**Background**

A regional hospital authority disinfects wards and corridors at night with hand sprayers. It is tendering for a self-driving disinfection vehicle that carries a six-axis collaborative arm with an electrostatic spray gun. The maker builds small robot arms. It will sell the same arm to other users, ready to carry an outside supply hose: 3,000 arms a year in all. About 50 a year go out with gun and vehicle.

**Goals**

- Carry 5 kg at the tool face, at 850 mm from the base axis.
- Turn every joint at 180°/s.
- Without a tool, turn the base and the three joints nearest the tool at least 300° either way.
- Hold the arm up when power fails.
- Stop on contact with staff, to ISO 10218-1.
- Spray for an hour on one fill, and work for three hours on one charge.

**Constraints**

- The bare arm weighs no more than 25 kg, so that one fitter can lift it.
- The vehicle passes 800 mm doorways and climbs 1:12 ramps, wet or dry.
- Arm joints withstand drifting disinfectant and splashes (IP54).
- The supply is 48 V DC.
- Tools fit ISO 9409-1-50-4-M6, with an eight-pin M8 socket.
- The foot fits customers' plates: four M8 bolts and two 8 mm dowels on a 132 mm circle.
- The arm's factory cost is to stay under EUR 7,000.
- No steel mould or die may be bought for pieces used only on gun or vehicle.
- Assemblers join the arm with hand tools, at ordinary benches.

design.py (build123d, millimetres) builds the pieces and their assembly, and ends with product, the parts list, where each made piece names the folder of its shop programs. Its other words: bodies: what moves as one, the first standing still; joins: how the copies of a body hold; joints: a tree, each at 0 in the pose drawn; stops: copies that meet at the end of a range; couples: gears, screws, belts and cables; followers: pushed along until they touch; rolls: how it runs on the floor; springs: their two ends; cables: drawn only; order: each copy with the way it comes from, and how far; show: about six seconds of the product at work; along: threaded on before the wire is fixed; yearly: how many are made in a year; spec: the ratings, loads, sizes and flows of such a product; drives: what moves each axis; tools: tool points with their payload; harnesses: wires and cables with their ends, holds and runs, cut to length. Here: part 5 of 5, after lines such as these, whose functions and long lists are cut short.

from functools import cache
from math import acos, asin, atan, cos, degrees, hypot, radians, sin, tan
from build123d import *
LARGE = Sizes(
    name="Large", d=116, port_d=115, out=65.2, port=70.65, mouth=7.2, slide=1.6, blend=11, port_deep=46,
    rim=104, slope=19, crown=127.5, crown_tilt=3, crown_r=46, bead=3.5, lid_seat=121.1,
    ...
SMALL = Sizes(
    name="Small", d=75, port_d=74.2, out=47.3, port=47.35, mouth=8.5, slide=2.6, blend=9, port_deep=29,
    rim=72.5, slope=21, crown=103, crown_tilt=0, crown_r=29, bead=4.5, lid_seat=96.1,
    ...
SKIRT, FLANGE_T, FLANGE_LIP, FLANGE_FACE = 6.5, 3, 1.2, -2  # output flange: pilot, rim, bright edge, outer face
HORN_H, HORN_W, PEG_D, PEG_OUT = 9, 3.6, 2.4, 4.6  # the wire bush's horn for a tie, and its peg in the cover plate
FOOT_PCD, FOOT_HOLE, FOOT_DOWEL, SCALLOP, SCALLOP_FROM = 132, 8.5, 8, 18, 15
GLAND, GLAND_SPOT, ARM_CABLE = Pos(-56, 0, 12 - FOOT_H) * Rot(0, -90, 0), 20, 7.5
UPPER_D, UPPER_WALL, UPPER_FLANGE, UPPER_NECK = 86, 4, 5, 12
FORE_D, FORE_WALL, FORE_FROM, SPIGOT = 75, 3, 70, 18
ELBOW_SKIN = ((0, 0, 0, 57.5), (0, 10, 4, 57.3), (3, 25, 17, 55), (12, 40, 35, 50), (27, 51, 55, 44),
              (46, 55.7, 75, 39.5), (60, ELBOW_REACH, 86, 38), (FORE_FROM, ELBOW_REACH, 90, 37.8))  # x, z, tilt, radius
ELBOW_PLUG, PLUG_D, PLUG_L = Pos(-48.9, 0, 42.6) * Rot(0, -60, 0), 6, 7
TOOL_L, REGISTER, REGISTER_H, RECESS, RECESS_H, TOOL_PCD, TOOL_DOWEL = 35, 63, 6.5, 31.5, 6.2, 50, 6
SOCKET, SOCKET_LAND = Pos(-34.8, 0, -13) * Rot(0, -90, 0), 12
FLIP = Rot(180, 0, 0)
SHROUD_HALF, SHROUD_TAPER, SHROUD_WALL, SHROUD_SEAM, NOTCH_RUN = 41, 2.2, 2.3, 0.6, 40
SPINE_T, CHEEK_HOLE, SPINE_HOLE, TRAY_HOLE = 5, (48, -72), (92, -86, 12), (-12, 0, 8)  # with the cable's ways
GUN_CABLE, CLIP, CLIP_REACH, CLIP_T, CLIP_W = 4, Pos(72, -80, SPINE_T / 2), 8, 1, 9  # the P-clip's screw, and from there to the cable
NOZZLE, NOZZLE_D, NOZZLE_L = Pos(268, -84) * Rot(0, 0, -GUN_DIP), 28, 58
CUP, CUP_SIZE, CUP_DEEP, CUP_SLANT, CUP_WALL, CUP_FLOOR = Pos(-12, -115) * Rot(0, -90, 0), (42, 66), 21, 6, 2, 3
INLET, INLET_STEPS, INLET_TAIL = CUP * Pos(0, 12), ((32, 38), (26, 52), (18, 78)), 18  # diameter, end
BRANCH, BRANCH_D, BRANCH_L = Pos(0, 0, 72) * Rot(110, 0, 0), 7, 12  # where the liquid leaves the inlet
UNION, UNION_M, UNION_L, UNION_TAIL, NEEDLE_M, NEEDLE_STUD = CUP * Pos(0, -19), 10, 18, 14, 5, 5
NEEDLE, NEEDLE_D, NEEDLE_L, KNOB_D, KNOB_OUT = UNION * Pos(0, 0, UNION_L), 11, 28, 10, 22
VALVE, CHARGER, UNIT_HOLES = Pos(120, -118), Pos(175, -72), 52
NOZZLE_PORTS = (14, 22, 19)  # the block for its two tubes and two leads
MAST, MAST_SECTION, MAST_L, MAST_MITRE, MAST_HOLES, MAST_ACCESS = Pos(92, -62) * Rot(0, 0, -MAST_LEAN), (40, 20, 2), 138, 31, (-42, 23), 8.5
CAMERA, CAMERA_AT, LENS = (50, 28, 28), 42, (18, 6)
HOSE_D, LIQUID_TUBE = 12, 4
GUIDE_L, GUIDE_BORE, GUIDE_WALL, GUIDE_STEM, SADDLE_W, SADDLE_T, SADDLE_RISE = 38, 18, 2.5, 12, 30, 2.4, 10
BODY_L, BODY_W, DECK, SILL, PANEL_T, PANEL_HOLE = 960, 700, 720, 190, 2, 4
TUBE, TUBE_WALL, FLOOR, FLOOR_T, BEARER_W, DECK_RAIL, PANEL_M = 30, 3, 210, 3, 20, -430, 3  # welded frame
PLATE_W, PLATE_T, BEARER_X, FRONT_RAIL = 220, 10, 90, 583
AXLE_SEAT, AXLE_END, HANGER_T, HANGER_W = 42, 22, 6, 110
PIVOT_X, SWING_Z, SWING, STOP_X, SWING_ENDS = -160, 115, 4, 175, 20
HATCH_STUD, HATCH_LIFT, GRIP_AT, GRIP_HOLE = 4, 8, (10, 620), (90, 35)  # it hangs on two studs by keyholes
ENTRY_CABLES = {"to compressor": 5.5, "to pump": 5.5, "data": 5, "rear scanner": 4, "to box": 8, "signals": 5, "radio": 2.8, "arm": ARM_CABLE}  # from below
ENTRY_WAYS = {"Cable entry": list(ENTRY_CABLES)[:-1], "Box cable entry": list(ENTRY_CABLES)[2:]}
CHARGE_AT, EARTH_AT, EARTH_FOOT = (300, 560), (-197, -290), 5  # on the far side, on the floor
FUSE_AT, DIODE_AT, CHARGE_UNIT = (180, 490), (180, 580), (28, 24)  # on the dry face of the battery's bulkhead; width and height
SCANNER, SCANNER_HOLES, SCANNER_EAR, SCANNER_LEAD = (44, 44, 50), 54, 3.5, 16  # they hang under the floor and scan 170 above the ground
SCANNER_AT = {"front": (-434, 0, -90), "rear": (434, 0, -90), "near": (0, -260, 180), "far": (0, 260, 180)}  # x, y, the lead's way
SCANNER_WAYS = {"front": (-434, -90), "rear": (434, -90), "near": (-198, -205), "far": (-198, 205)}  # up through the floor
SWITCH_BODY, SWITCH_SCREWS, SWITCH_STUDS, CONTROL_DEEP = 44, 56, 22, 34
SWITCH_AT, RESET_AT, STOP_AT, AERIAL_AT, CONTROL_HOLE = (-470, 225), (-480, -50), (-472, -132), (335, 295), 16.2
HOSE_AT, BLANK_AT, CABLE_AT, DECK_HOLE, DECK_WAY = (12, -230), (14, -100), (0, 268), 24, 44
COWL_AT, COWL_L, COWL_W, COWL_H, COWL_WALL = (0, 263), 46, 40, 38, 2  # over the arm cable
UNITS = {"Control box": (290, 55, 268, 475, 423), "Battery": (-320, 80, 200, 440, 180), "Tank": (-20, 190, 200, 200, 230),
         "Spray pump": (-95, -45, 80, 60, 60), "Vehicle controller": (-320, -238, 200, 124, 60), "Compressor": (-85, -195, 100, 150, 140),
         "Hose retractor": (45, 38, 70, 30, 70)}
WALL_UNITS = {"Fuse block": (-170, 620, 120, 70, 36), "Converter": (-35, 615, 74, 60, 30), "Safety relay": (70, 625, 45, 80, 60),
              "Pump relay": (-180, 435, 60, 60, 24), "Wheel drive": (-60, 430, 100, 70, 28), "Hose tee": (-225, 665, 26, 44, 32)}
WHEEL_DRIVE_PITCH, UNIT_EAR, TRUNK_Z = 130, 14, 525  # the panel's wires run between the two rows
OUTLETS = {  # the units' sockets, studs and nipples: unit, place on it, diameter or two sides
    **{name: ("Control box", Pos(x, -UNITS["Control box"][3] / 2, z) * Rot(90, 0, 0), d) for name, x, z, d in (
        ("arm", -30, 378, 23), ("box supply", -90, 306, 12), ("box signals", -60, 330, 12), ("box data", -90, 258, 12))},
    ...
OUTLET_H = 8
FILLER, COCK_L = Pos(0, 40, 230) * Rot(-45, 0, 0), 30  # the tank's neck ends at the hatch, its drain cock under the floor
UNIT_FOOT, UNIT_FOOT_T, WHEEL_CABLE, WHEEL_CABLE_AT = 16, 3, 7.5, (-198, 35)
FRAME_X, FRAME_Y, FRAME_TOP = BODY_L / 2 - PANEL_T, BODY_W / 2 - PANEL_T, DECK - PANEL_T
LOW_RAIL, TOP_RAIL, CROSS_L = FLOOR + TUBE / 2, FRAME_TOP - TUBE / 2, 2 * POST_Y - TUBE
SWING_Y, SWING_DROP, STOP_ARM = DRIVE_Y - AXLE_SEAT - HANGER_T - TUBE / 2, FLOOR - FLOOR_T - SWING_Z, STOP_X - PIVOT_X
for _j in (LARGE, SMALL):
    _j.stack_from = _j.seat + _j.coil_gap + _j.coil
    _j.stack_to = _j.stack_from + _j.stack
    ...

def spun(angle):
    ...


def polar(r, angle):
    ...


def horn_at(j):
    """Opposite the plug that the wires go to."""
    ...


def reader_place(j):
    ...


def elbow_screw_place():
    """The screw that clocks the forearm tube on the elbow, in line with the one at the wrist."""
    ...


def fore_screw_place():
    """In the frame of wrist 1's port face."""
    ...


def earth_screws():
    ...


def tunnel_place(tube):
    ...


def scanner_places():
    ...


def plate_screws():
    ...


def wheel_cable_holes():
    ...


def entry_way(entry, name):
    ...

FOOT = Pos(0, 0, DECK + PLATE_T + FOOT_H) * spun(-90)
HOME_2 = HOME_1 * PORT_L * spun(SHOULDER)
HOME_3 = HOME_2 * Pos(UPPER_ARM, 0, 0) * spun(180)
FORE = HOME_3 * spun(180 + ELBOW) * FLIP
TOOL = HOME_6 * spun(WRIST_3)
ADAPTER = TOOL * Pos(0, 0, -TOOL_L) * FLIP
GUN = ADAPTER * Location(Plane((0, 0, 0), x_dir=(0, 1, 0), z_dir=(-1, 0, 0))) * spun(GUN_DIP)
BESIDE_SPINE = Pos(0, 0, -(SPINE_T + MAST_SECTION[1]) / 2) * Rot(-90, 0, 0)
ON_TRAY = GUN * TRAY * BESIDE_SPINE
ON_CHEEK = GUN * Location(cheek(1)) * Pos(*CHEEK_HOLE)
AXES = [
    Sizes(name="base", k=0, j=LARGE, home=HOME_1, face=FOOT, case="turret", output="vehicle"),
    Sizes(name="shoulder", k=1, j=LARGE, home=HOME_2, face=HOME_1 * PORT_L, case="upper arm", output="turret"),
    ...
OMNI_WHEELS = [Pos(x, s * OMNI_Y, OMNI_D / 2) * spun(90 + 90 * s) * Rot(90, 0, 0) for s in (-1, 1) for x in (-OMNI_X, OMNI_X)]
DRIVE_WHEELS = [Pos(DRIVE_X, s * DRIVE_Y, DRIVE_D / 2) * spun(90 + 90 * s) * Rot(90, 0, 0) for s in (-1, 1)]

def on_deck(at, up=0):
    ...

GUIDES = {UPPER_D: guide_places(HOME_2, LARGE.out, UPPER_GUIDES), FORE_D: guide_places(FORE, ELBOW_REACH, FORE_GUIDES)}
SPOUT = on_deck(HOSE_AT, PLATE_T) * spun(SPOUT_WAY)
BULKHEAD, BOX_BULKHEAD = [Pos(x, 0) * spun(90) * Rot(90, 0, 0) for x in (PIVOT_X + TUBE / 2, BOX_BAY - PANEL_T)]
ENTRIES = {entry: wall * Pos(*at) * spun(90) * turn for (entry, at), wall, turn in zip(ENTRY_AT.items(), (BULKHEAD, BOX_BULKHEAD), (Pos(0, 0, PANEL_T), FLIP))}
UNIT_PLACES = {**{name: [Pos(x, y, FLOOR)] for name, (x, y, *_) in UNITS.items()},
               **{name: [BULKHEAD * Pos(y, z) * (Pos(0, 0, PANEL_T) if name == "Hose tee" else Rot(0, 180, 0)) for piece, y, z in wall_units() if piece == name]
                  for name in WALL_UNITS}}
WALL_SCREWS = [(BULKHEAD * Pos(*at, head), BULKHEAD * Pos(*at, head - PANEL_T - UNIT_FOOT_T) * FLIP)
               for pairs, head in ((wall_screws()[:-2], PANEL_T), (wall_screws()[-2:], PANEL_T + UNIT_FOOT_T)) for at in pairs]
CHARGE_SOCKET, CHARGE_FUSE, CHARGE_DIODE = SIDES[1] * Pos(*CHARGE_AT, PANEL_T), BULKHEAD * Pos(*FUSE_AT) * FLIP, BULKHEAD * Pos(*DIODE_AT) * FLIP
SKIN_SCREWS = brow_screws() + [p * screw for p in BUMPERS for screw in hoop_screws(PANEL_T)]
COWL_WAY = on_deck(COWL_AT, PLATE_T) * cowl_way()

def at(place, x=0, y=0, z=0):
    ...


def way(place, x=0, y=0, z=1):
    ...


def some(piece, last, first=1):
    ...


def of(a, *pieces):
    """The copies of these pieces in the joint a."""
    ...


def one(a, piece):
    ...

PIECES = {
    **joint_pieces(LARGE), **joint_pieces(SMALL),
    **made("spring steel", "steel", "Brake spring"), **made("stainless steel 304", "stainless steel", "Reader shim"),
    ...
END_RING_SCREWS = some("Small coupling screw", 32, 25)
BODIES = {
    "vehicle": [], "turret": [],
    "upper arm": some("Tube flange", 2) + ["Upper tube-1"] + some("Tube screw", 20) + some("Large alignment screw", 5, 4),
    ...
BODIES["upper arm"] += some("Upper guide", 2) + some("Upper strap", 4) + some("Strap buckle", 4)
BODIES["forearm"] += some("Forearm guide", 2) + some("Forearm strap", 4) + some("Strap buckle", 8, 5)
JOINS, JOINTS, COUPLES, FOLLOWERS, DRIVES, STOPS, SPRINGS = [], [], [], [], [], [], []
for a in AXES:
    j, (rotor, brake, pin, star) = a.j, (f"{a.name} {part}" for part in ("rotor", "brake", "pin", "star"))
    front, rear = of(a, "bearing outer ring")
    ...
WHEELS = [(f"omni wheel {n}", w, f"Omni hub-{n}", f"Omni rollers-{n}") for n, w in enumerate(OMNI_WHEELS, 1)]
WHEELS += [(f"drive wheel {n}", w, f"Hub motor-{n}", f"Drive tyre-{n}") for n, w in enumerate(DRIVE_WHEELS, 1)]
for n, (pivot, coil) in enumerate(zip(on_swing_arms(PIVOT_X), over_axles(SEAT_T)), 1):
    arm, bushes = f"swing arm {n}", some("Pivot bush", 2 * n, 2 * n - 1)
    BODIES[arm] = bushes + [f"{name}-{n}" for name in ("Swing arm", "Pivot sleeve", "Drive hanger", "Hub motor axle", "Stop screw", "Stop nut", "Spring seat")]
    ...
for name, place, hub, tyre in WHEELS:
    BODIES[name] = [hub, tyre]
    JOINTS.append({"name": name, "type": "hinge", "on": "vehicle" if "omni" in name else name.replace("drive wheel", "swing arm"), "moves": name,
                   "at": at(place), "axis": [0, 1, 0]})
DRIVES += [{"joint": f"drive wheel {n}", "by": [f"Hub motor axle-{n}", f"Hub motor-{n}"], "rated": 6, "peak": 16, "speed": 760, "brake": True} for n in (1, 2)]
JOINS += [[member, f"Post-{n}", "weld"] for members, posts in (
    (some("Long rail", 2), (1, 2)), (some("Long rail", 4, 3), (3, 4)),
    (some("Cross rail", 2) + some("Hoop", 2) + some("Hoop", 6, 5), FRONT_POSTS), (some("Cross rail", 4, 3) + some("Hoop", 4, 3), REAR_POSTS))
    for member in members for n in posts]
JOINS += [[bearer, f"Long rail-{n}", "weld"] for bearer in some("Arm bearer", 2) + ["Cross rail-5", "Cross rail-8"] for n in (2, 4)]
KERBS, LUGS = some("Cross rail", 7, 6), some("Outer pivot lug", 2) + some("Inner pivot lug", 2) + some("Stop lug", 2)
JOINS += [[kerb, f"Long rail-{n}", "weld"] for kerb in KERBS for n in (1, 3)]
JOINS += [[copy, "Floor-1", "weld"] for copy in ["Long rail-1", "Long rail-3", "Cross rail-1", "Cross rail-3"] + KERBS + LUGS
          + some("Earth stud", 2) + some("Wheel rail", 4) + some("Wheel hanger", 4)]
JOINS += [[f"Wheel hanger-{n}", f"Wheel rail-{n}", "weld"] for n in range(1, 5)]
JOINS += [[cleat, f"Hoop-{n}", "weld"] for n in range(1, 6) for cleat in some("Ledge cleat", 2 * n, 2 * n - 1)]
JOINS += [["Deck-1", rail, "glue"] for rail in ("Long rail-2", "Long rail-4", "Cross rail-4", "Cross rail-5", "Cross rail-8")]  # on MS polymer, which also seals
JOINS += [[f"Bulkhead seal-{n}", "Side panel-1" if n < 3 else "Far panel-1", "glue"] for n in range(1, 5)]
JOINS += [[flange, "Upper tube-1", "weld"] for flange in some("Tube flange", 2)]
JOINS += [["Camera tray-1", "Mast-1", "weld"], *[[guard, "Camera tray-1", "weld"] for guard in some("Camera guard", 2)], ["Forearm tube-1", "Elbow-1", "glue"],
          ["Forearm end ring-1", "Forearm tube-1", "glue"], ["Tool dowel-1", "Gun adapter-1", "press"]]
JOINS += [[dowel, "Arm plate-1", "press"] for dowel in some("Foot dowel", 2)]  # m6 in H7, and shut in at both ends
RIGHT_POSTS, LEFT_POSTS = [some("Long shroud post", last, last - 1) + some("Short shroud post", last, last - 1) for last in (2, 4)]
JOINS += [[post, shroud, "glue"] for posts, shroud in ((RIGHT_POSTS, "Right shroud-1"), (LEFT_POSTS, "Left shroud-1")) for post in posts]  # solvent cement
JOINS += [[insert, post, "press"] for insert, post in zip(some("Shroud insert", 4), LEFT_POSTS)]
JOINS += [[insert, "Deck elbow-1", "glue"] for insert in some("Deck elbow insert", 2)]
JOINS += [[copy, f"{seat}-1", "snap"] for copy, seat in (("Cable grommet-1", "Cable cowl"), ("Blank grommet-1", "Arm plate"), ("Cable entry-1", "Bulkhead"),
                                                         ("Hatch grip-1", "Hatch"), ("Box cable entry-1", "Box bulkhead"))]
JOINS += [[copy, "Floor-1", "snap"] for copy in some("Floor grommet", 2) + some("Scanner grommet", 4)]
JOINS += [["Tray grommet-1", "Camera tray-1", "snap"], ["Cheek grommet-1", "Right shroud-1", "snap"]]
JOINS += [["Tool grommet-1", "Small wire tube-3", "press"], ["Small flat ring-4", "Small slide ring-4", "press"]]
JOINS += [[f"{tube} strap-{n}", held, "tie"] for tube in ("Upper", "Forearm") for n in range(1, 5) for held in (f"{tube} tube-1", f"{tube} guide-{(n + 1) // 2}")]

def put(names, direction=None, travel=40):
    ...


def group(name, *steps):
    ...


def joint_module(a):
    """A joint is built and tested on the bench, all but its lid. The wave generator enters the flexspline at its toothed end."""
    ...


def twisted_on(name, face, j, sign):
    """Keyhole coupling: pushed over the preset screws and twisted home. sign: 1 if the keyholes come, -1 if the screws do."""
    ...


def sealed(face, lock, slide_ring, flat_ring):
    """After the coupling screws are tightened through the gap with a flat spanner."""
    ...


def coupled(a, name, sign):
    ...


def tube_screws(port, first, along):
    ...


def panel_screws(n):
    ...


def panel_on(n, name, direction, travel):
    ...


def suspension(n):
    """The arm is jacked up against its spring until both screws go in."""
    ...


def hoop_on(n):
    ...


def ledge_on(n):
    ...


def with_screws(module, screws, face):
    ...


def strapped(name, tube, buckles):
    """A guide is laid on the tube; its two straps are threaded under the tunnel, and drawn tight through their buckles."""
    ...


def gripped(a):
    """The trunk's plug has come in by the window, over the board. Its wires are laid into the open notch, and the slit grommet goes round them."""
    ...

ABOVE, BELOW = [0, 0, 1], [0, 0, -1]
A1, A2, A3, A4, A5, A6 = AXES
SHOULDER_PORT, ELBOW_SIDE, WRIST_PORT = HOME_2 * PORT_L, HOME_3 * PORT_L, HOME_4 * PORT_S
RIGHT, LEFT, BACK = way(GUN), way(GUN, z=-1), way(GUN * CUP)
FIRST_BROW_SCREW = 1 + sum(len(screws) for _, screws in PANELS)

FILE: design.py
ARM = group(  # built and tested on its plate, with its cable
    "arm", put("Arm plate-1"), put(some("Foot dowel", 2), ABOVE), put("Blank grommet-1", ABOVE),
    group("hose outlet", put("Deck elbow-1"), put(some("Deck elbow insert", 2), BELOW, 10)), put("@hose outlet", ABOVE), put(some("Deck elbow screw", 2), BELOW),
    group("foot", put("Foot-1"), put("Cable gland-1", way(FOOT * GLAND)), put(of(A1, "coupling screw"), ABOVE)),
    put("@foot", ABOVE), put(some("Foot bolt", 4), ABOVE),
    with_screws(joint_module(A1), of(A2, "coupling screw"), A2.face), *coupled(A1, "@base joint", 1),
    joint_module(A2), *coupled(A2, "@shoulder joint", 1), gripped(A1),
    group("upper tube", put("Upper tube-1"), put("Tube flange-1", way(SHOULDER_PORT, z=-1)), put("Tube flange-2", way(SHOULDER_PORT))),
    put("@upper tube", way(SHOULDER_PORT)), *tube_screws(SHOULDER_PORT, 1, 100), put("Large alignment screw-4", way(HOME_2), 25),
    *strapped("Upper", UPPER_D, 0),
    joint_module(A3), put("@elbow joint", way(SHOULDER_PORT)), *tube_screws(ELBOW_SIDE, 11, 10),
    put("Large alignment screw-5", way(HOME_3), 25), gripped(A2), gripped(A3),
    group("lower arm", put("Elbow-1"), put("Elbow plug-1", way(FORE * ELBOW_PLUG), 10), put("Forearm tube-1", way(FORE, 1, 0, 0)),
          put("Forearm end ring-1", way(FORE, 1, 0, 0)), put("Forearm screw-1", way(WRIST_PORT * fore_screw_place()), 15),
          put("Forearm screw-2", way(FORE * elbow_screw_place()), 15),
          put(of(A3, "coupling screw"), way(A3.face), 20)),
    *coupled(A3, "@lower arm", -1), *strapped("Forearm", FORE_D, 4),
    with_screws(joint_module(A4), END_RING_SCREWS, WRIST_PORT), twisted_on("@wrist 1 joint", WRIST_PORT, SMALL, -1),
    *sealed(WRIST_PORT, "Small alignment screw-4", "Small slide ring-4", "Small flat ring-4"), gripped(A4),
    with_screws(joint_module(A5), of(A4, "coupling screw"), A4.face), *coupled(A4, "@wrist 2 joint", -1), gripped(A5),
    with_screws(joint_module(A6), of(A5, "coupling screw"), A5.face), *coupled(A5, "@wrist 3 joint", -1), gripped(A6),
    group("tool end", put("Tool flange-1"), put("Tool board-1", way(TOOL)), put(some("Tool board screw", 2), way(TOOL)),
          put("Tool socket-1", way(TOOL * SOCKET), 20), put(of(A6, "coupling screw"), way(TOOL), 20)),
    put("Tool grommet-1", way(TOOL, z=-1), 15), *coupled(A6, "@tool end", -1),
    *[step for a in AXES for step in (group(f"{a.name} lid", put(of(a, "lid")), put(of(a, "gasket"), way(a.home, z=-1))),
                                      put(f"@{a.name} lid", way(a.home), 50), put(of(a, "lid screw"), way(a.home), 50))])
ORDER = [
    put("Floor-1"), put(some("Wheel rail", 4) + ["Earth stud-2"], BELOW), put(some("Wheel hanger", 4) + LUGS, BELOW),
    put(["Long rail-1", "Long rail-3", "Earth stud-1"], ABOVE), put(KERBS, ABOVE), put(some("Post", 4), ABOVE),
    put(some("Cross rail", 2), [-1, 0, 0]), put(some("Cross rail", 4, 3), [1, 0, 0]), put(["Long rail-2", "Long rail-4"], ABOVE),
    put(some("Arm bearer", 2) + ["Cross rail-5", "Cross rail-8"], ABOVE),
    *[step for n in range(1, 6) for step in hoop_on(n)], put("Hoop-6", [-1, 0, 0]),
    *panel_on(2, "Front panel-1", BELOW, 540), *panel_on(3, "Rear panel-1", BELOW, 540),
    *[step for n in (1, 3, 5, 2, 4) for step in ledge_on(n)], put(some("Laser scanner", 4), BELOW), put(some("Scanner screw", 8), BELOW, 60),
    *panel_on(4, "Bulkhead-1", ABOVE, 520), *panel_on(5, "Box bulkhead-1", ABOVE, 520),
    {"put": panel_screws(6)["put"], "path": [[-60, 0, 0], [0, 0, 520]]},
    put([f"{name}-1" for name in ("Charging fuse", "Charging diode", *WALL_UNITS) if name != "Hose tee"] + ["Wheel drive-2"], way(CHARGE_FUSE)),
    put("Hose tee-1", way(BULKHEAD)), {"put": some("Bulkhead screw", len(WALL_SCREWS)), "path": [[130, 0, 0], [0, 0, 520]]},
    put(some("Bulkhead nut", len(WALL_SCREWS)), way(CHARGE_FUSE), 120),
    put(some("Floor grommet", 2) + some("Scanner grommet", 4), ABOVE),
    *[{"put": [f"{name}-1"], "path": [[0, 0, 40 + COCK_L * (name == "Tank")], [0, side * 700, 0]]}  # through the sides, as in service
      for name, side in (("Control box", -1), ("Battery", -1), ("Vehicle controller", -1), ("Spray pump", -1), ("Compressor", -1), ("Hose retractor", -1), ("Tank", 1))],
    put(some("Floor screw", 4 * len(UNITS)), BELOW), put(some("Floor nut", 8) + some("Floor nut", 4 * len(UNITS), 13), ABOVE, 560),
    {"put": some("Floor nut", 12, 9), "path": [[0, 0, 440], [-12, 0, 0], [0, 0, 120]]},  # past the arm's bearers
    *suspension(1), *suspension(2),
    *[put([f"Hub motor axle-{n}", f"Hub motor-{n}", f"Drive tyre-{n}"], way(w), 60) for n, w in enumerate(DRIVE_WHEELS, 1)],
    *[put([f"Omni axle-{n}", f"Omni hub-{n}", f"Omni rollers-{n}"], way(w), 110) for n, w in enumerate(OMNI_WHEELS, 1)],
    *[put(f"Axle nut-{n}", way(w, z=-1), 20) for n, w in enumerate(OMNI_WHEELS + DRIVE_WHEELS, 1)],
    group("deck", put("Deck-1"), put(["Main switch-1", "Main switch knob-1"], ABOVE), put(["Stop button-1", "Stop button head-1"], ABOVE),
          put(["Reset button-1", "Reset button head-1"], ABOVE), put("Aerial-1", ABOVE), put(some("Control nut", 3) + some("Switch screw", 2), BELOW)),
    put("@deck", ABOVE, 60),
    put("Earth nut-1", ABOVE, 15), put("Drag strap-1", BELOW, 15), put("Earth nut-2", BELOW, 15),
    ARM, put("@arm", ABOVE), put(some("Plate screw", len(plate_screws())), ABOVE),
    put("Cable cowl-1", ABOVE), put(some("Cowl screw", 2), ABOVE), put("Cable grommet-1", way(COWL_WAY), 15),
    *[put(f"{entry}-1", way(place), 15) for entry, place in ENTRIES.items()],
    group("adapter", put("Gun adapter-1"), put("Tool dowel-1", way(TOOL), 20), put("Gun lug-1", way(ADAPTER), 20), put(some("Lug screw", 3), way(TOOL), 30)),
    put("@adapter", way(ADAPTER), 20), put(some("Adapter screw", 4), way(ADAPTER), 70),
    group("mast", put("Mast-1"), put("Camera tray-1", way(ON_TRAY)), *[put(f"Camera guard-{n}", way(ON_TRAY, 0, s, 0)) for n, s in ((1, -1), (2, 1))],
          put("Tray grommet-1", way(ON_TRAY), 15), put("Camera-1", way(ON_TRAY), 60), put("Camera screw-1", way(ON_TRAY, z=-1), 15)),
    group("inlet", put("Inlet cup-1"), put(["Hose inlet-1", "Liquid union-1"], BACK), put(["Control nut-4", "Union nut-1"], way(GUN * CUP, z=-1), 20),
          put(["Needle valve-1", "Needle knob-1"], BACK, 30)),
    group("gun", put("Gun spine-1"), put(["Nozzle-1", "Spray valve-1", "Charger-1"], RIGHT), put(some("Gun screw", 6), RIGHT),
          put("@inlet", LEFT, 50), put(some("Cup screw", 2), LEFT), put("@mast", LEFT), put(some("Mast screw", 2), LEFT)),
    {"put": ["@gun"], "path": [way(GUN, z=-2), way(GUN, 120, 0, 0)]}, put(some("Lug screw", 7, 4), RIGHT), put(some("Earth screw", 3), RIGHT),
    put("Cable clip-1", RIGHT), put("Clip screw-1", RIGHT),
    group("right half", put("Right shroud-1"), put(RIGHT_POSTS, LEFT), put("Cheek grommet-1", way(ON_CHEEK), 15)),
    group("left half", put("Left shroud-1"), put(LEFT_POSTS, RIGHT), put(some("Shroud insert", 4), RIGHT, 10)),
    put("@left half", LEFT), put("@right half", RIGHT), put(some("Shroud screw", 4), RIGHT, 60),
    group("far side", put("Far panel-1"), put("Charging socket-1", [0, 1, 0]), put(["Control nut-5"] + some("Bulkhead seal", 4, 3), [0, -1, 0])),
    group("near side", put("Side panel-1"), put(some("Bulkhead seal", 2), [0, 1, 0])),
    *panel_on(1, "@far side", [0, 1, 0], 40), *panel_on(0, "@near side", [0, -1, 0], 40), put(some("Hatch stud", 2), [0, 1, 0]),
    group("hatch", put("Hatch-1"), put("Hatch grip-1", [0, 1, 0])), {"put": ["@hatch"], "path": [[0, 0, HATCH_LIFT], [0, 40, 0]]}, put(some("Hatch screw", 2), [0, 1, 0]),
    put(["Brow-1"] + some("Bumper band", 2), [-1, 0, 0], 70), put(some("Bumper band", 4, 3), [1, 0, 0], 70),
    *[put(f"Panel screw-{n}", way(place), 15) for n, place in enumerate(SKIN_SCREWS, FIRST_BROW_SCREW)],
]


# ---------------------------------------------------------------- wiring
# Battery, 48 V, 30 A fuse > main switch > fuse block: 15 A for the control box (12 A), 10 A for each wheel drive and its hub motor (4 A),
# 5 A for the pump relay, which switches compressor (2.7 A) and spray pump (0.4 A), and 3 A for the converter, whose 24 V feed vehicle controller and safety relay.
# The controller, a PC, powers and reads the four laser scanners, commands the wheel drives by CAN, the pump relay by two outputs and the control box by LAN,
# and halts the wheels when a scanner sees something ahead, behind or beside the vehicle.
# Charging socket, 10 A > blocking diode, which keeps the socket dead > 15 A fuse, all on 2.5 mm2 > 6 mm2 to the battery.
# The stop button's two channels open the safety relay. It takes the torque off both wheel drives, whose brakes then set, and opens the control box's
# safety inputs: the motors brake the arm, then the 48 V drops. The controller reads it, and stops the pumps.
# Control box > arm trunk, 48 V and the RS-485 pair, from drive board to drive board to the tool board: 12.5 A on two AWG18 a pole as far as the elbow,
# then 5.4 A behind that board's 8 A fuse on AWG20 (8.8 A in PTFE), and 3.4 A behind each wrist board's 5 A fuse on AWG22 (6.6 A).
# The box shares its 600 W among the joints. The bus is a twisted pair throughout, with 120 ohms in the box and on the tool board.
# Each drive board: J1 and J2 trunk, J3 motor (8.9 A large, 1.4 A small, at rated torque), J4 ring reader, J5 read head; the brake solenoid is soldered in;
# its converters give 12 V, 0.4 A (gates, solenoid) and 3.3 V, 0.15 A. A second processor watches the first, and can cut that 12 V.
# Without it the springs set the brakes.
# Tool board > M8 socket, 24 V, 0.6 A > spray valve (output 0), charger (output 1), camera.
# Tank > spray pump > hose tee; compressor > hose tee; from there one hose, with the liquid in a 4 mm tube inside and air at 2 bar round it > hose inlet.
# Air > nozzle. Liquid > the inlet's branch > needle valve > union > spray valve > nozzle.
# The hose slides through the deck elbow and its four guides: turning joints draw it from a loop in the wet bay, and the retractor's cord pulls it back.
# Charger > the nozzle's ring, by a potted lead whose plug seals in a well of its own. Valve and charger are potted with their leads.
# Earth: the nozzle's liquid tip and the charger's return > gun spine > GND of gun cable and trunk > the fuse block's 0 V stud > earth stud on the floor
# > a second stud under it > drag strap. An earth core bonds each hub motor and its antistatic tyre. The arm cable's screen bonds the foot in its gland.
TRUNK_NETS = ("+48V", "GND", "BUS_A", "BUS_B", "+48V", "GND")
# the pins of these nets: on a large board's J1 and J2, behind its fuse, and elsewhere
SHAFT_PINS, PORT_PINS, FUSED_PINS, PLAIN_PINS = (5, 1, 8, 4, 6, 2), (4, 1, 6, 3, 5, 2), (7, 3, 8, 4), (1, 2, 3, 4, 5, 6)
TRUNK_AMPS = 6.25  # in each of two wires


def on_board(a, ref, **more):
    return {"board": one(a, "drive board"), "ref": ref, **more}


def lead(copy, place, by="lead", **more):
    """An end that leaves a bought unit along the z of the place."""
    return {"on": copy, "by": by, "at": at(place), "out": way(place), "row": way(place, 0, 1, 0), **more}


def outlet(name, by, copy=1, **more):
    unit, place, _ = OUTLETS[name]
    return lead(f"{unit}-{copy}", UNIT_PLACES[unit][copy - 1] * place * Pos(0, 0, OUTLET_H), by, **more)


def within(a, *points):
    """Points (radius, angle, z) of a joint."""
    return [at(a.home, *polar(r, angle), z) for r, angle, z in points]


def over_cover(a):
    """From J1 to the wire bush."""
    j = a.j
    return within(a, (0.85 * j.plug_r, j.shaft_plug, j.parts + 26), (0.4 * j.plug_r, j.shaft_plug, j.cover + 16))


def down_shaft(a):
    return within(a, (0, 0, a.j.out), (0, 0, -SKIRT))


def to_notch(a):
    """From J2 to the board's notch."""
    j = a.j
    return within(a, (j.plug_r, j.port_plug / 2, j.parts + 27))


def to_port(a):
    """From the notch through the window to the port's face."""
    j = a.j
    return within(a, (j.d / 2 - 2, 0, j.star), (j.port - 3, 0, j.out))


def horn_tie(a, d):
    return {"tie": one(a, "wire bush"), "at": at(a.home, *polar(a.j.horn_r - d / 2, horn_at(a.j)), a.j.cover + HORN_H - 3), "along": way(a.home)}


def notch_grip(a):
    return {"by": one(a, "board grommet"), "at": at(a.home, a.j.notch_r, 0, a.j.board), "along": way(a.home), "after": one(a, "board grommet")}


def trunk_wires(size, amps, first, second, fused=False):
    """Fine-stranded and thin-walled, to take a joint's turn. The two bus wires are twisted together, with a lay of 15 and no jacket."""
    kinds = {"+48V": (f"{size} PTFE flex red", amps), "GND": (f"{size} PTFE flex black", amps),
             "BUS_A": ("AWG26 PTFE flex twisted pair white", 0.05), "BUS_B": ("AWG26 PTFE flex twisted pair black", 0.05)}
    return [["+48V_FUSED>+48V" if fused and net == "+48V" else net, f"a.{here}", f"b.{there}", *kinds[net]]
            for net, here, there in zip(TRUNK_NETS[:4] if fused else TRUNK_NETS, first, second)]


def trunk_plug(a, ref, **more):
    """The contacts are those for AWG18 and AWG20 where these wires end."""
    return on_board(a, ref, amps=7, keyed="tied so that it reaches its own socket only", **more)


def shaft_plug(a):
    """A small joint's goes onto its wires on the bench, once they are through the wire tube. They then stay with that joint."""
    return trunk_plug(a, "J1", fitted_in_place=a.j is SMALL)


def trunk(name, after, start, first, points, second, end, wires):
    """From a plug to a hold, across the joint to a second hold, and on to the next plug. points: of these three runs."""
    stops = ("a", "first", "second", "b")
    runs = [[here, length, *via, there] for here, there, length, via in zip(stops, stops[1:], CUT_LENGTHS[name], points)]
    if "arm" in name:  # laid up in the long tubes; loose where a short run takes a joint's turn
        runs[1] = {"via": runs[1], "cover": "twisted"}
    return {"name": name, "after": after, "ends": {"a": start, "b": end}, "holds": {"first": first, "second": second}, "wires": wires, "runs": runs}


def outward_trunk(name, a, b, d, wires, via=()):
    """Down the wire tube of joint a and into the port of joint b; d: the room for the bundle."""
    return trunk(name, one(a, "lid standoff"), shaft_plug(a), horn_tie(a, d), (over_cover(a), [*down_shaft(a), *via, *to_port(b)[::-1]], to_notch(b)),
                 notch_grip(b), trunk_plug(b, "J2", after=f"@{b.name} joint"), wires)


def motor_leads(a):
    j, large = a.j, a.j is LARGE
    r, z, top = j.stator / 2 - j.stator_rim, j.sleeve + (2.1 if large else 1.3), j.cover + (9 if large else 3)
    points = ((j.star_tip + (7 if large else 5), j.leads_at, z), (j.star_tip + (3 if large else 4.5), j.leads_at, top), *([(40, 135, top)] if large else []), (j.plug_r, j.motor_plug, top))
    return {"name": f"{a.name.capitalize()} motor leads", "after": one(a, "lid standoff"),
            "ends": {"motor": lead(one(a, "windings"), a.home * spun(j.leads_at) * Pos(r, 0, z) * Rot(0, 90, 0)), "board": on_board(a, "J3", fitted_in_place=not large)},
            "runs": [{"via": ["motor", CUT_LENGTHS[f"{j.name} motor"], *within(a, *points), "board"], "dressed": True}],
            "wires": [[f"PHASE_{p}", f"motor.{pin}", f"board.{pin}", f"AWG{18 if large else 24} PTFE {colour}", j.amps]
                      for pin, (p, colour) in enumerate(zip("UVW", ("blue", "green", "yellow")), 1)]}


def reader_lead(a):
    j = a.j
    points = ((4, 38, 13.5), (11, 45, 9)) if j is LARGE else ((-22, -5, 12.5),)
    return {"name": f"{a.name.capitalize()} reader lead", "after": one(a, "lid standoff"),
            "ends": {"reader": lead(one(a, "ring reader"), a.home * reader_place(j) * Pos(4.5, 0, -1.6) * Rot(0, 90, 0)), "board": on_board(a, "J4")},
            "runs": [["reader", CUT_LENGTHS[f"{j.name} reader"], *[at(a.home, x, y, j.parts + z) for x, y, z in points], "board"]],
            "wires": [[net, f"reader.{pin}", f"board.{pin}", f"AWG30 PTFE {colour}", 0.05]
                      for pin, (net, colour) in enumerate(zip(("+3V3", "GND", "ABS_CLK", "ABS_DATA"), ("red", "black", "white", "grey")), 1)]}


def cable(name, kind, d, start, via, end, holds=None, **more):
    """One of the vehicle's cables or hoses; they are laid through the open sides."""
    return {"name": name, "after": "Plate screw-1", "ends": {"a": start, "b": end}, "holds": holds or {}, "runs": [["a", *via, "b"]],
            "cables": [{"kind": kind, "d": d, "from": "a", "to": "b", **more}]}


def single_wire(name, after, net, kind, start, via, end, amps=0.001):
    return {"name": name, "after": after, "ends": {"a": start, "b": end}, "runs": [["a", *via, "b"]], "wires": [[net, "a.1", "b.1", kind, amps]]}


def taped(copy, point, along):
    return {"by": "tape", "on": copy, "at": point, "along": along}


def on_top(unit, x, y, d, along=(1, 0, 0)):
    return taped(f"{unit}-1", [x, y, FLOOR + UNITS[unit][4] + d / 2 + 0.2], list(along))


def port(copy, place, x, y, z, by="fitting", **more):
    """On a unit of the gun, at the end that x points to; at its back if x is 0."""
    return lead(f"{copy}-1", GUN * place * Pos(x, y, z) * Rot(0, 90 if x > 0 else -90, 0), by, **more)


def gun_tube(name, d, start, via, end):
    return {**cable(name, "black PU hose", d, start, via, end), "after": "Lug screw-7"}


def under_deck(copy, place, by, **more):
    return lead(copy, on_deck(place, -CONTROL_DEEP) * FLIP, by, **more)


def fitting(copy, place, z):
    """A tube's end on the axis of a fitting in the gun's back: outside if z is positive."""
    return lead(f"{copy}-1", GUN * place * Pos(0, 0, z) * (Rot() if z > 0 else FLIP), "fitting")


def through_guide(tube, n):
    return [at(GUIDES[tube][n - 1] * tunnel_place(tube), z=s * GUIDE_L / 2) for s in (1, -1)]


def on_bulkhead(y, z, d, along):
    return taped("Bulkhead-1", at(BULKHEAD, y, z, -d / 2 - 0.2), along)


def in_entry(entry, name):
    return {"by": f"{entry}-1", "at": at(ENTRIES[entry], entry_way(entry, name)), "along": [1, 0, 0], "after": f"{entry}-1"}


def through_bulkhead(name, kind, socket, plug, via, end, holds=None, **more):
    """From a socket in the battery's bay through the cable entries, which are slit and go in after it."""
    entries = {hold: in_entry(entry, socket) for hold, entry in zip(("wet", "dry"), ENTRIES) if socket in ENTRY_WAYS[entry]}
    return cable(name, kind, ENTRY_CABLES[socket], scanner_plug("rear") if "scanner" in socket else outlet(socket, plug), via, end, {**entries, **(holds or {})}, **more)


def scanner_lead(side):
    n = list(SCANNER_AT).index(side)
    return lead(f"Laser scanner-{n + 1}", scanner_places()[n] * Pos(SCANNER[0] / 2, 0, SCANNER_LEAD) * Rot(0, 90, 0))


def scanner_grommet(side):
    return {"by": f"Scanner grommet-{list(SCANNER_WAYS).index(side) + 1}", "at": [*SCANNER_WAYS[side], FLOOR - FLOOR_T / 2], "along": ABOVE}


def under_floor(side):
    x, y = SCANNER_WAYS[side]
    return taped("Floor-1", [x / 2, y, FLOOR - FLOOR_T - 2.2], [1, 0, 0])


def scanner_plug(side):
    return outlet(f"{side} scanner", "M12 4", fitted_in_place=True, keyed="coloured ring")

def scanner_cable(side, via, holds=None):
    return cable(f"{side.capitalize()} scanner cable", SCANNER_CABLE, 4, scanner_lead(side), via, scanner_plug(side), {"floor": scanner_grommet(side), **(holds or {})}, amps=0.1)


def charge_tab(copy, place, side):
    return lead(f"Charging {copy}-1", place * Pos(12 * side, 0, CHARGE_UNIT[1]), "spade 6.3")


def spine_earth(n):
    place = GUN * earth_screws()[n - 1]
    return {"on": f"Earth screw-{n}", "by": "ring M4", "at": at(place), "out": way(place, 1, 0, 0), "row": RIGHT, "after": f"Earth screw-{n}"}


def switch_stud(side):
    return lead("Main switch-1", on_deck(SWITCH_AT, -CONTROL_DEEP - OUTLET_H) * Pos(0, side * SWITCH_STUDS / 2), "ring M6", out=[1, 0, 0], row=BELOW)


CUT_LENGTHS = {"Shoulder trunk": (49, 165, 60), "Upper arm trunk": (49, 375, 49), "Forearm trunk": (65, 540, 48),
               "Wrist 1 trunk": (43, 117, 48), "Wrist 2 trunk": (43, 117, 48), "Wrist 3 trunk": (43, 100, 70),
               "Large reader": 37, "Small reader": 17, "Large motor": 87, "Small motor": 62}
MAIN_TRUNK, FORE_TRUNK, THIN_TRUNK = 4.6, 3, 2.6
TOOL_LOOP = ((1, 7, -14), (10, 14, -13), (18, 5, -10), (17, -8, -7), (5, -14, -5))  # slack to plug the tool board in before its flange goes on
SCANNER_CABLE = "4x0.14 screened cable with two twisted pairs"
WHEEL_CORES = (("U", "blue 0.5 mm2", 4), ("V", "brown 0.5 mm2", 4), ("W", "black 0.5 mm2", 4), ("PE", "green-yellow 0.5 mm2", 0.001),
               ("BRAKE", "orange 0.25 mm2", 0.5), ("BRAKE_0V", "violet 0.25 mm2", 0.5), ("5V", "red", 0.05), ("0V", "grey", 0.05),
               ("HALL_A", "yellow", 0.01), ("HALL_B", "green", 0.01), ("HALL_C", "white", 0.01), ("HEAT", "pink", 0.01))
ON_SPINE, IN_CLIP = GUN * Pos(0, 0, SPINE_T / 2 + 10), GUN * CLIP * Pos(0, CLIP_REACH, CLIP_T + GUN_CABLE / 2)
# The hose's loop in the wet bay; then its bows: under and behind the shoulder, along the upper arm, over the elbow, along the forearm, round the wrist
HOSE_L, HOSE_BIGHT = 2995, [10, -102, 263]
HOSE_STORE = [[-122, -205, 560], [-80, -120, 420], [-25, -45, 295], [15, -5, 262], [50, -25, 290], [45, -90, 400], [18, -180, 520], [0, -240, 620], [0, -247, 690]]
HOSE_BOWS = ([[40, -202, 760], [84, -160, 760], [100, -105, 738], [82, -40, 742], [80, 20, 748], [78, 72, 780], [80, 100, 835], [86, 88, 892], [104, 42, 924]], [[188, -140, 972]],
             [[140, -305, 1008], [100, -348, 1045], [62, -366, 1095], [36, -350, 1148], [24, -305, 1185]], [[58, -150, 1252]],
             [[92, -46, 1304], [136, -46, 1316], [180, -48, 1303], [211, -62, 1268], [211, -85, 1220], [188, -104, 1168], [148, -108, 1124], [116, -62, 1110]])


def supply_pair(net, size, amps):
    return (net, f"{size} mm2 red", amps), ("0V", f"{size} mm2 black", amps)


def signals(*nets):
    return [(net, "0.25 mm2 twisted pair green" if "CAN" in net else "0.25 mm2 blue", 0.05) for net in nets]


CAN, TORQUE_OFF = signals("CAN_H", "CAN_L"), signals("STO_1", "STO_2", "STO_0V")
PANEL_WIRES = (  # from a plug and its first pin, to a plug and its first pin; the first drive passes bus and stop on to the second
    *[(f"wheel {n} fuse", 1, f"drive power {n}", 1, supply_pair(f"WHEEL{n}_48V", 1.5, 4)) for n in (1, 2)],
    ("pumps fuse", 1, "pumps", 1, supply_pair("PUMPS_48V", 0.75, 3.1)), ("converter fuse", 1, "converter", 1, supply_pair("LOGIC_48V", 0.75, 1.2)),
    ("converter", 3, "computer supply", 1, supply_pair("+24V", 0.75, 1.9)), ("converter", 5, "safety", 1, supply_pair("+24V", 0.75, 0.3)),
    ("computer signals", 1, "drive control 1", 1, CAN), ("safety", 3, "drive control 1", 3, TORQUE_OFF), ("drive control 1", 6, "drive control 2", 1, CAN + TORQUE_OFF),
    ("computer signals", 3, "pumps", 3, signals("PUMP_ON", "AIR_ON", "IO_0V")), ("safety", 6, "computer signals", 6, signals("STOPPED")))
PANEL_BRANCHES = {"near": {"pumps fuse": 140, "converter fuse": 125, "wheel 1 fuse": 85, "wheel 2 fuse": 65, "pumps": 110, "converter": 105, "drive power 1": 105, "drive control 1": 75},
                  "far": {"safety": 80, "drive power 2": 105, "drive control 2": 65}, "fork": {"computer supply": 70, "computer signals": 70}}
HARNESSES = [
    # it is laid in the open foot, and its plug goes up the wire tube as the base joint comes down
    {"name": "Arm cable", "after": "Cable gland-1",
     "ends": {"box": outlet("arm", "M23 6", after="Plate screw-1"), "a": {"by": "strip", "at": at(FOOT * GLAND, z=-14), "along": way(FOOT * GLAND, z=-1)},
              "b": trunk_plug(A1, "J1", fitted_in_place=True, after="@base joint")},
     "holds": {"dry": in_entry("Box cable entry", "arm"),
               "wall": {**taped("Box bulkhead-1", at(BOX_BULKHEAD, 0, 625, -ARM_CABLE / 2 - 0.2), [0, 1, 0]), "after": "Plate screw-1"},
               "deck": {"by": "Cable grommet-1", "at": at(COWL_WAY, z=-COWL_WALL / 2), "along": way(COWL_WAY), "after": "Cable grommet-1"},
               "gland": {"by": "Cable gland-1", "at": at(FOOT * GLAND, z=12), "along": way(FOOT * GLAND)}, "horn": {**horn_tie(A1, MAIN_TRUNK), "after": "@base joint"}},
     "runs": [["box", 190, "dry", 340, [50, -235, 605], "wall", 455, [50, 200, 615], [15, 290, 650], [0, 298, 700], [*CABLE_AT, DECK + PLATE_T], "deck", 180, "gland", 26, "a"],
              ["a", 245, *[at(FOOT, x, y, -15) for x, y in ((-24, 6), (-5, 24), (20, 22), (24, 3), (10, 0))], *down_shaft(A1)[::-1], "horn", 60, *over_cover(A1)[::-1], "b"]],
     "cables": [{"kind": "light grey 6x0.75 screened cable with a twisted pair", "d": ARM_CABLE, "from": "box", "to": "a", "cores": [
         [net, str(pin), str(pin), colour, 0.05 if "BUS" in net else TRUNK_AMPS]
         for net, pin, colour in zip(TRUNK_NETS, PLAIN_PINS, ("red", "black", "white 0.25 mm2", "grey 0.25 mm2", "brown", "blue"))]}],
     "wires": trunk_wires("AWG18", TRUNK_AMPS, PLAIN_PINS, SHAFT_PINS)},
    trunk("Shoulder trunk", one(A2, "lid standoff"), trunk_plug(A1, "J2", after="@shoulder joint"), notch_grip(A1),
          (to_notch(A1), to_port(A1) + down_shaft(A2)[::-1], over_cover(A2)[::-1]),
          horn_tie(A2, MAIN_TRUNK), shaft_plug(A2), trunk_wires("AWG18", TRUNK_AMPS, PORT_PINS, SHAFT_PINS)),
    trunk("Upper arm trunk", "@shoulder joint", trunk_plug(A2, "J2"), notch_grip(A2), (to_notch(A2), to_port(A2) + to_port(A3)[::-1], to_notch(A3)),
          notch_grip(A3), trunk_plug(A3, "J2", after="@elbow joint"), trunk_wires("AWG18", TRUNK_AMPS, PORT_PINS, PORT_PINS)),
    outward_trunk("Forearm trunk", A3, A4, FORE_TRUNK, trunk_wires("AWG20", 5.4, FUSED_PINS, PLAIN_PINS, True), [at(FORE, x, 0, z) for x, z, _, _ in ELBOW_SKIN[3::2]]),
    outward_trunk("Wrist 1 trunk", A4, A5, THIN_TRUNK, trunk_wires("AWG22", 3.4, PLAIN_PINS, PLAIN_PINS, True)),
    outward_trunk("Wrist 2 trunk", A5, A6, THIN_TRUNK, trunk_wires("AWG22", 2, PLAIN_PINS, PLAIN_PINS, True)),
    trunk("Wrist 3 trunk", one(A6, "lid standoff"), shaft_plug(A6), horn_tie(A6, THIN_TRUNK),
          (over_cover(A6), [], [at(TOOL, *p) for p in TOOL_LOOP]), {"by": "Tool grommet-1", "at": at(TOOL, z=1.5 - SKIRT), "along": way(TOOL), "after": "Tool grommet-1"},
          {"board": "Tool board-1", "ref": "J1"}, trunk_wires("AWG22", 0.35, PLAIN_PINS, PLAIN_PINS, True)),
    *[harness(a) for a in AXES for harness in (motor_leads, reader_lead)],
    {"name": "Tool socket leads", "after": "Tool socket-1",
     "ends": {"socket": lead("Tool socket-1", TOOL * SOCKET * Pos(0, 0, -6) * FLIP), "board": {"board": "Tool board-1", "ref": "J2", "fitted_in_place": True}},
     "runs": [["socket", 25, at(TOOL, -22, 0, -12), at(TOOL, -16, 0, -8), "board"]],
     "wires": [[net, f"socket.{pin}", f"board.{pin}", f"AWG30 PTFE {colour}", 0.35] for pin, (net, colour) in enumerate(zip(
         ("AI2", "AI3", "DI1", "DI0", "+24V", "DO1", "DO0", "GND"), ("white", "brown", "green", "yellow", "grey", "pink", "blue", "red")), 1)]},
    {"name": "Gun cable", "after": "Lug screw-7",
     "ends": {"plug": lead("Tool socket-1", TOOL * SOCKET * Pos(0, 0, 8), "M8 8", exit=way(GUN, 0.4, -0.9, 0), after="Shroud screw-1", fitted_in_place=True),
              "end": {"by": "strip", "body": "tool", "at": at(IN_CLIP, CLIP_W), "along": way(GUN, 1, 0, 0), "pitch": 1.2, "row": way(GUN, 0, 1, 0)},
              "valve": lead("Spray valve-1", ON_SPINE * VALVE * Pos(0, 12) * Rot(0, 0, 90) * Rot(0, 90, 0)), "earth": spine_earth(1),
              "charger": lead("Charger-1", ON_SPINE * CHARGER * Pos(-20, 0, 3) * Rot(0, -90, 0)),
              "camera": lead("Camera-1", ON_TRAY * Pos(CAMERA_AT - CAMERA[0] / 2, 0, 16) * Rot(0, -90, 0), "JST GH 2", fitted_in_place=True)},
     "holds": {"cheek": {"by": "Cheek grommet-1", "at": at(ON_CHEEK, z=-SHROUD_WALL / 2), "along": way(ON_CHEEK), "after": "@right half"},
               "clip": {"by": "Cable clip-1", "at": at(IN_CLIP), "along": way(GUN, 1, 0, 0), "after": "Clip screw-1"},
               "fork": {"at": at(IN_CLIP, 2 * CLIP_W), "along": way(GUN, 1, 0, 0)}},
     "runs": [["plug", 126, at(GUN, 28, -26, 62), at(GUN, 42, -56, 74), at(GUN, *CHEEK_HOLE, 56), "cheek", 46, "clip", CLIP_W, "end"], ["end", CLIP_W, "fork"],
              ["fork", 55, at(GUN, 114, -84, 11), "valve"], ["fork", 70, at(GUN, 125, -74, 12), "charger"], ["fork", 45, "earth"],
              {"via": ["fork", 240, at(GUN, 101, -80, 9), at(GUN, *SPINE_HOLE[:2], 0), *[at(GUN * MAST * BESIDE_SPINE, x, 0, z) for x, z in ((9, -16), (10, 40), (-6, 112))],
                       at(ON_TRAY, TRAY_HOLE[0], 0, -4), at(ON_TRAY, TRAY_HOLE[0], 0, 6), "camera"], "cover": "sleeve"}],
     "cables": [{"kind": "4x0.14 cable", "d": GUN_CABLE, "from": "plug", "to": "end", "cores": [
         ["+24V", "5", "1", "grey", 0.35], ["DO0", "7", "2", "blue", 0.17], ["DO1", "6", "3", "pink", 0.05], ["GND", "8", "4", "red", 0.13]]}],
     "wires": [wire for pin, (unit, net, colour) in enumerate((("valve", "DO0", "blue"), ("charger", "DO1", "pink"), ("camera", "GND", "red")), 2)
               for wire in (["+24V", "end.1", f"{unit}.1", "AWG26 grey", 0.17], [net, f"end.{pin}", f"{unit}.2", f"AWG26 {colour}", 0.17])]
     + [["GND", "end.4", "earth.1", "AWG26 green", 0.001]]},
    gun_tube("Gun air tube", 6, fitting("Hose inlet", INLET, -INLET_TAIL), [280, at(GUN, 50, -102, 11), at(GUN, 120, -94, 24), at(GUN, 205, -94, 20)], port("Nozzle", NOZZLE, 0, 2, 15)),
    gun_tube("Liquid jumper", LIQUID_TUBE, fitting("Hose inlet", INLET * BRANCH, BRANCH_L), [32], fitting("Needle valve", NEEDLE, NEEDLE_L)),
    gun_tube("Valve feed tube", LIQUID_TUBE, fitting("Liquid union", UNION, -UNION_TAIL), [105, at(GUN, 48, -128, 10)], port("Spray valve", VALVE, -20, 0, 17)),
    gun_tube("Nozzle feed tube", LIQUID_TUBE, port("Spray valve", VALVE, 20, 0, 17), [135, at(GUN, 200, -102, 12)], port("Nozzle", NOZZLE, 0, -8, 15)),
    single_wire("Charging leads", "Lug screw-7", "RING", "AWG24 silicone 3000 V red", port("Charger", CHARGER, 20, 8, 16, "lead"), [65],
                port("Nozzle", NOZZLE, 0, 8.5, 19, "bullet")),
    single_wire("Charger return", "Lug screw-7", "GND", "AWG24 silicone green", port("Charger", CHARGER, 20, -8, 7, "lead"), [22], spine_earth(2)),
    single_wire("Nozzle earth lead", "Lug screw-7", "GND", "AWG24 silicone green", spine_earth(3), [50, at(GUN, 268, -57, 10)],
                lead("Nozzle-1", GUN * NOZZLE * Pos(NOZZLE_PORTS[0] - 3, NOZZLE_PORTS[1] / 2, 16) * Rot(-90, 0, 0))),
    {"name": "Spray hose", "after": "Shroud screw-1", "ends": {"tee": outlet("hose", "fitting"), "gun": fitting("Hose inlet", INLET, INLET_STEPS[-1][1])},
     "runs": [["tee", HOSE_L, *HOSE_STORE, at(SPOUT), *HOSE_BOWS[0], *through_guide(UPPER_D, 1), *HOSE_BOWS[1], *through_guide(UPPER_D, 2),
               *HOSE_BOWS[2], *through_guide(FORE_D, 1), *HOSE_BOWS[3], *through_guide(FORE_D, 2), *HOSE_BOWS[4], "gun"]],
     "cables": [{"kind": "black PU hose", "d": HOSE_D, "from": "tee", "to": "gun"}]},  # the liquid's tube lies inside it
    cable("Air hose", "PU hose", 8, outlet("air", "fitting"), [345, [-122, -140, 600]], outlet("tee air", "fitting")),
    cable("Delivery hose", "PU hose", LIQUID_TUBE, outlet("delivery", "fitting"), [265, "wall", 285, [-135, -70, 650]], outlet("tee liquid", "fitting"),
          {"wall": taped("Bulkhead-1", at(BULKHEAD, -30, 530, PANEL_T + LIQUID_TUBE / 2 + 0.2), ABOVE)}),
    {"name": "Battery leads", "after": "Plate screw-1",
     "ends": {"battery": outlet("power", "SB50 2"), "in": switch_stud(1), "out": switch_stud(-1), "fuses": outlet("supply", "Powerpole 2", keyed="coloured housings")},
     "holds": {"rail": taped("Cross rail-2", [TUBE - FRAME_X + 4.4, SWITCH_AT[1], FRONT_RAIL], ABOVE), "fork": {"at": [-355, 20, 490], "along": [0, 1, 0]}},
     "runs": [["in", 110, "rail"], ["out", 110, "rail"], ["rail", 290, [-425, 190, 510], "fork", 315, [-335, -80, 540], [-270, -130, 620], "fuses"], ["battery", 65, "fork"]],
     "wires": [["BATTERY", "battery.1", "in.1", "6 mm2 red", 24], ["MAIN", "out.1", "fuses.1", "6 mm2 red", 24], ["0V", "battery.2", "fuses.2", "6 mm2 black", 24]]},
    {**single_wire("Frame earth lead", "Plate screw-1", "0V", "6 mm2 black", outlet("0 V", "ring M5", out=BELOW, row=[-1, 0, 0]),
                   [210, [-185, -245, 520], "wall", 225, [-185, -240, 280], [-197, -250, 225]], lead("Earth stud-1", Pos(*EARTH_AT, FLOOR + EARTH_FOOT), "ring M5", out=[0, 1, 0], row=ABOVE)),
     "holds": {"wall": on_bulkhead(-250, 400, 4.6, ABOVE)}},
    {"name": "Panel wiring", "after": "Plate screw-1",
     "ends": {**{name: outlet(name, "Powerpole 2", keyed="coloured housings") for name in OUTLETS if name.endswith(" fuse")},
              **{name: outlet(name, f"pluggable {size}", keyed="coding pins") for name, size in (
                  ("converter", "5.08 6"), ("pumps", "5.08 5"), ("safety", "3.81 6"), ("computer supply", "5.08 2"), ("computer signals", "3.81 6"))},
              **{f"{name} {n}": outlet(name, f"pluggable {size}", n, keyed="coding pins") for name, size in (("drive power", "5.08 2"), ("drive control", "3.81 10")) for n in (1, 2)}},
     "holds": {"near": on_bulkhead(-105, TRUNK_Z, 14, [0, 1, 0]), "far": on_bulkhead(25, TRUNK_Z, 9, [0, 1, 0]), "fork": {"at": [-245, -222, 350], "along": ABOVE}},
     "runs": [["near", 135, "far"], {"via": ["near", 285, [-175, -150, 510], [-240, -160, 470], [-255, -200, 400], "fork"], "cover": "sleeve"},
              *[[hold, length, end] for hold, branches in PANEL_BRANCHES.items() for end, length in branches.items()]],
     "wires": [[net, f"{start}.{first + k}", f"{end}.{second + k}", kind, amps] for start, first, end, second, wires in PANEL_WIRES for k, (net, kind, amps) in enumerate(wires)]},
    {"name": "Charging cable", "after": "Plate screw-1",
     "ends": {"battery": outlet("charge", "XT90 2"), "fuse": charge_tab("fuse", CHARGE_FUSE, 1), "diode": charge_tab("diode", CHARGE_DIODE, 1),
              "socket": lead("Charging socket-1", CHARGE_SOCKET * Pos(0, 0, -CONTROL_DEEP) * FLIP, "spade 4.8", pitch=7)},
     "runs": [["battery", 165, "fuse"], ["battery", 220, [-300, 220, 520], "socket"], ["socket", 210, [-280, 215, 570], "diode"]],
     "wires": [["BATTERY", "battery.1", "fuse.1", "6 mm2 red", 10], ["CHARGER", "diode.1", "socket.1", "2.5 mm2 red", 10], ["0V", "battery.2", "socket.2", "2.5 mm2 black", 10]]},
    single_wire("Charging link", "Plate screw-1", "CHARGE", "2.5 mm2 red", charge_tab("fuse", CHARGE_FUSE, -1), [120], charge_tab("diode", CHARGE_DIODE, -1), 10),
    {"name": "Button leads", "after": "Plate screw-1",
     "ends": {"stop": under_deck("Stop button-1", STOP_AT, "solder", pitch=3), "reset": under_deck("Reset button-1", RESET_AT, "solder", pitch=6),
              "relay": outlet("buttons", "pluggable 3.81 6", keyed="coding pins")},
     "holds": {name: taped("Cross rail-2", [TUBE - FRAME_X + 2.8, y, FRONT_RAIL], [0, 1, 0]) for name, y in (("rail", -90), ("turn", 10))},
     "runs": [["stop", 140, [-450, -135, 615], "rail"], ["reset", 175, [-460, -90, 640], [-445, -125, 605], "rail"],
              {"via": ["rail", 105, "turn", 265, [-400, 65, 590], "relay"], "cover": "sleeve"}],
     "wires": [[net, end, f"relay.{pin}", f"AWG22 {colour}", 0.1] for pin, (net, end, colour) in enumerate((
         ("STOP1_OUT", "stop.1", "yellow"), ("STOP1_IN", "stop.2", "orange"), ("STOP2_OUT", "stop.3", "white"), ("STOP2_IN", "stop.4", "brown"),
         ("RESET_OUT", "reset.1", "blue"), ("RESET_IN", "reset.2", "grey")), 1)]},
    through_bulkhead("Control box supply", "2x2.5 cable", "to box", "Powerpole 2", [255, [-255, -245, 575], "wet", 255, "dry", 130], outlet("box supply", "M12 power 4"), amps=12),
    through_bulkhead("Stop cable", "4x0.25 cable", "signals", "pluggable 3.81 4", [230, [-250, 30, 675], "rail", 355, [-215, -240, 660], [-215, -285, 570], "wet", 255, "dry", 165],
                     outlet("box signals", "M12 4"), {"rail": taped("Cross rail-8", [PIVOT_X - TUBE / 2 - 2.7, -100, TOP_RAIL], [0, 1, 0])}, amps=0.2),
    through_bulkhead("Data cable", "Cat5 cable", "data", "M12 8", [265, "wet", 255, "dry", 135], outlet("box data", "M12 8"), amps=0.1),
    through_bulkhead("Pump cable", "2x0.75 cable", "to pump", "pluggable 5.08 2", [190, [-228, -245, 446], "wet", 235, [-60, -270, 420], "case", 165], outlet("pump lead", "lead"),
                     {"case": on_top("Compressor", -95, -170, 5.5, (0, 1, 0))}, amps=0.4),
    through_bulkhead("Compressor cable", "2x0.75 cable", "to compressor", "pluggable 5.08 2", [185, [-225, -245, 420], "wet", 120], outlet("compressor lead", "lead"), amps=2.7),
    through_bulkhead("Aerial lead", "coax", "radio", "SMA", [400, "wet", 255, "dry", 305, [190, -270, 620], "box", 470, [320, 200, 636]],
                     under_deck("Aerial-1", AERIAL_AT, "lead"), {"box": on_top("Control box", 220, -100, 2.8, (0, 1, 0))}),
    through_bulkhead("Rear scanner cable", SCANNER_CABLE, "rear scanner", "M12 4",
                     [300, "wet", 255, "dry", 305, "box", 325, [434, -165, 380], "floor", 85, [434, -68, 181]], scanner_lead("rear"),
                     {"box": taped("Control box-1", [360, UNITS["Control box"][1] - UNITS["Control box"][3] / 2 - 2.2, 440], [1, 0, 0]), "floor": scanner_grommet("rear")}, amps=0.1),
    scanner_cable("front", [85, [-434, -68, 181], "floor", 285, [-432, -125, 340], [-420, -170, 375]]),
    scanner_cable("near", [105, "clip", 125, [-178, -205, 181], "floor", 300, [-200, -225, 340], [-240, -268, 380]], {"clip": under_floor("near")}),
    scanner_cable("far", [105, "clip", 125, [-178, 205, 181], "floor", 400, [-205, 190, 370], "case", 265],
                  {"clip": under_floor("far"), "case": on_top("Battery", -290, 0, 4, (0, 1, 0))}),
    cable("Suction hose", "PU hose", 8, outlet("tank", "fitting"), [400, [-90, 70, 515], [-90, -15, 450]], outlet("suction", "fitting")),
    *[cable(f"Hub motor cable {n}", "12x0.14 screened hybrid cable", WHEEL_CABLE, lead(f"Hub motor axle-{n}", wheel * Pos(0, 0, -AXLE_SEAT - AXLE_END) * FLIP),
            [210, [80, s * 60, 90], "arm", 240, [-140, s * 55, 125], "floor", 185], outlet("wheel", "Mini-Fit 2x6", n, keyed="each reaches its own drive only", fitted_in_place=True),
            {"arm": {"tie": f"Swing arm-{n}", "at": [-30, s * (SWING_Y - (TUBE + WHEEL_CABLE) / 2 - 0.2), SWING_Z], "along": [1, 0, 0]},
             "floor": {"by": f"Floor grommet-{n}", "at": [x, y, FLOOR - FLOOR_T / 2], "along": ABOVE}},
            cores=[[f"WHEEL{n}_{net}", str(pin), str(pin), *core] for pin, (net, *core) in enumerate(WHEEL_CORES, 1)])
      for n, (s, wheel, (x, y)) in enumerate(zip((-1, 1), DRIVE_WHEELS, wheel_cable_holes()), 1)],
]

product = {
    "name": "Six-axis collaborative arm with spray gun, on its disinfection vehicle",
    "yearly": 3000,  # an estimate for the arm and its hose guides; gun and vehicle are built in tens, so their pieces are cut, bent, turned, vacuum-formed or printed
    "pieces": PIECES, "bodies": BODIES, "joins": JOINS, "joints": JOINTS, "couples": COUPLES, "followers": FOLLOWERS,
    "drives": DRIVES, "stops": STOPS, "springs": SPRINGS,
    "tools": [{"on": "Tool flange-1", "at": at(ADAPTER), "payload_kg": 5}],
    "rolls": {"along": [1, 0, 0], "wheels": [[name, tyre] for name, _, _, tyre in WHEELS]},
    "harnesses": HARNESSES,
    "cables": [{"d": 2, "finish": "white plastic", "through": [["vehicle", outlet("cord", "lead")["at"], [0, -1, 0]], ["vehicle", HOSE_BIGHT, [0, -1, 0]]]}],  # tied to the hose
    "order": ORDER,
    "show": [
        {"move": {"roll": -150}, "seconds": 0.8},
        {"move": {"shoulder": -60, "elbow": 45, "wrist 1": -25}, "seconds": 1.2},
        {"move": {"base": 50, "wrist 2": 25, "wrist 3": 30}, "seconds": 1},
        {"move": {"base": -50, "wrist 2": -25, "wrist 3": -30}, "seconds": 2},
        {"move": {"base": 0, "shoulder": -70, "elbow": 165, "wrist 1": 20, "wrist 2": 0, "wrist 3": 0}, "seconds": 1.5},
        {"move": {"shoulder": 0, "elbow": 0, "wrist 1": 0}, "seconds": 1.5},
    ],
    "spec": {"grams": 18400 + 1800 + 120000,
             "volts": 48, "mates": [["Tool flange-1", f"PCD {TOOL_PCD}"], ["Foot-1", f"PCD {FOOT_PCD}"]]},
}
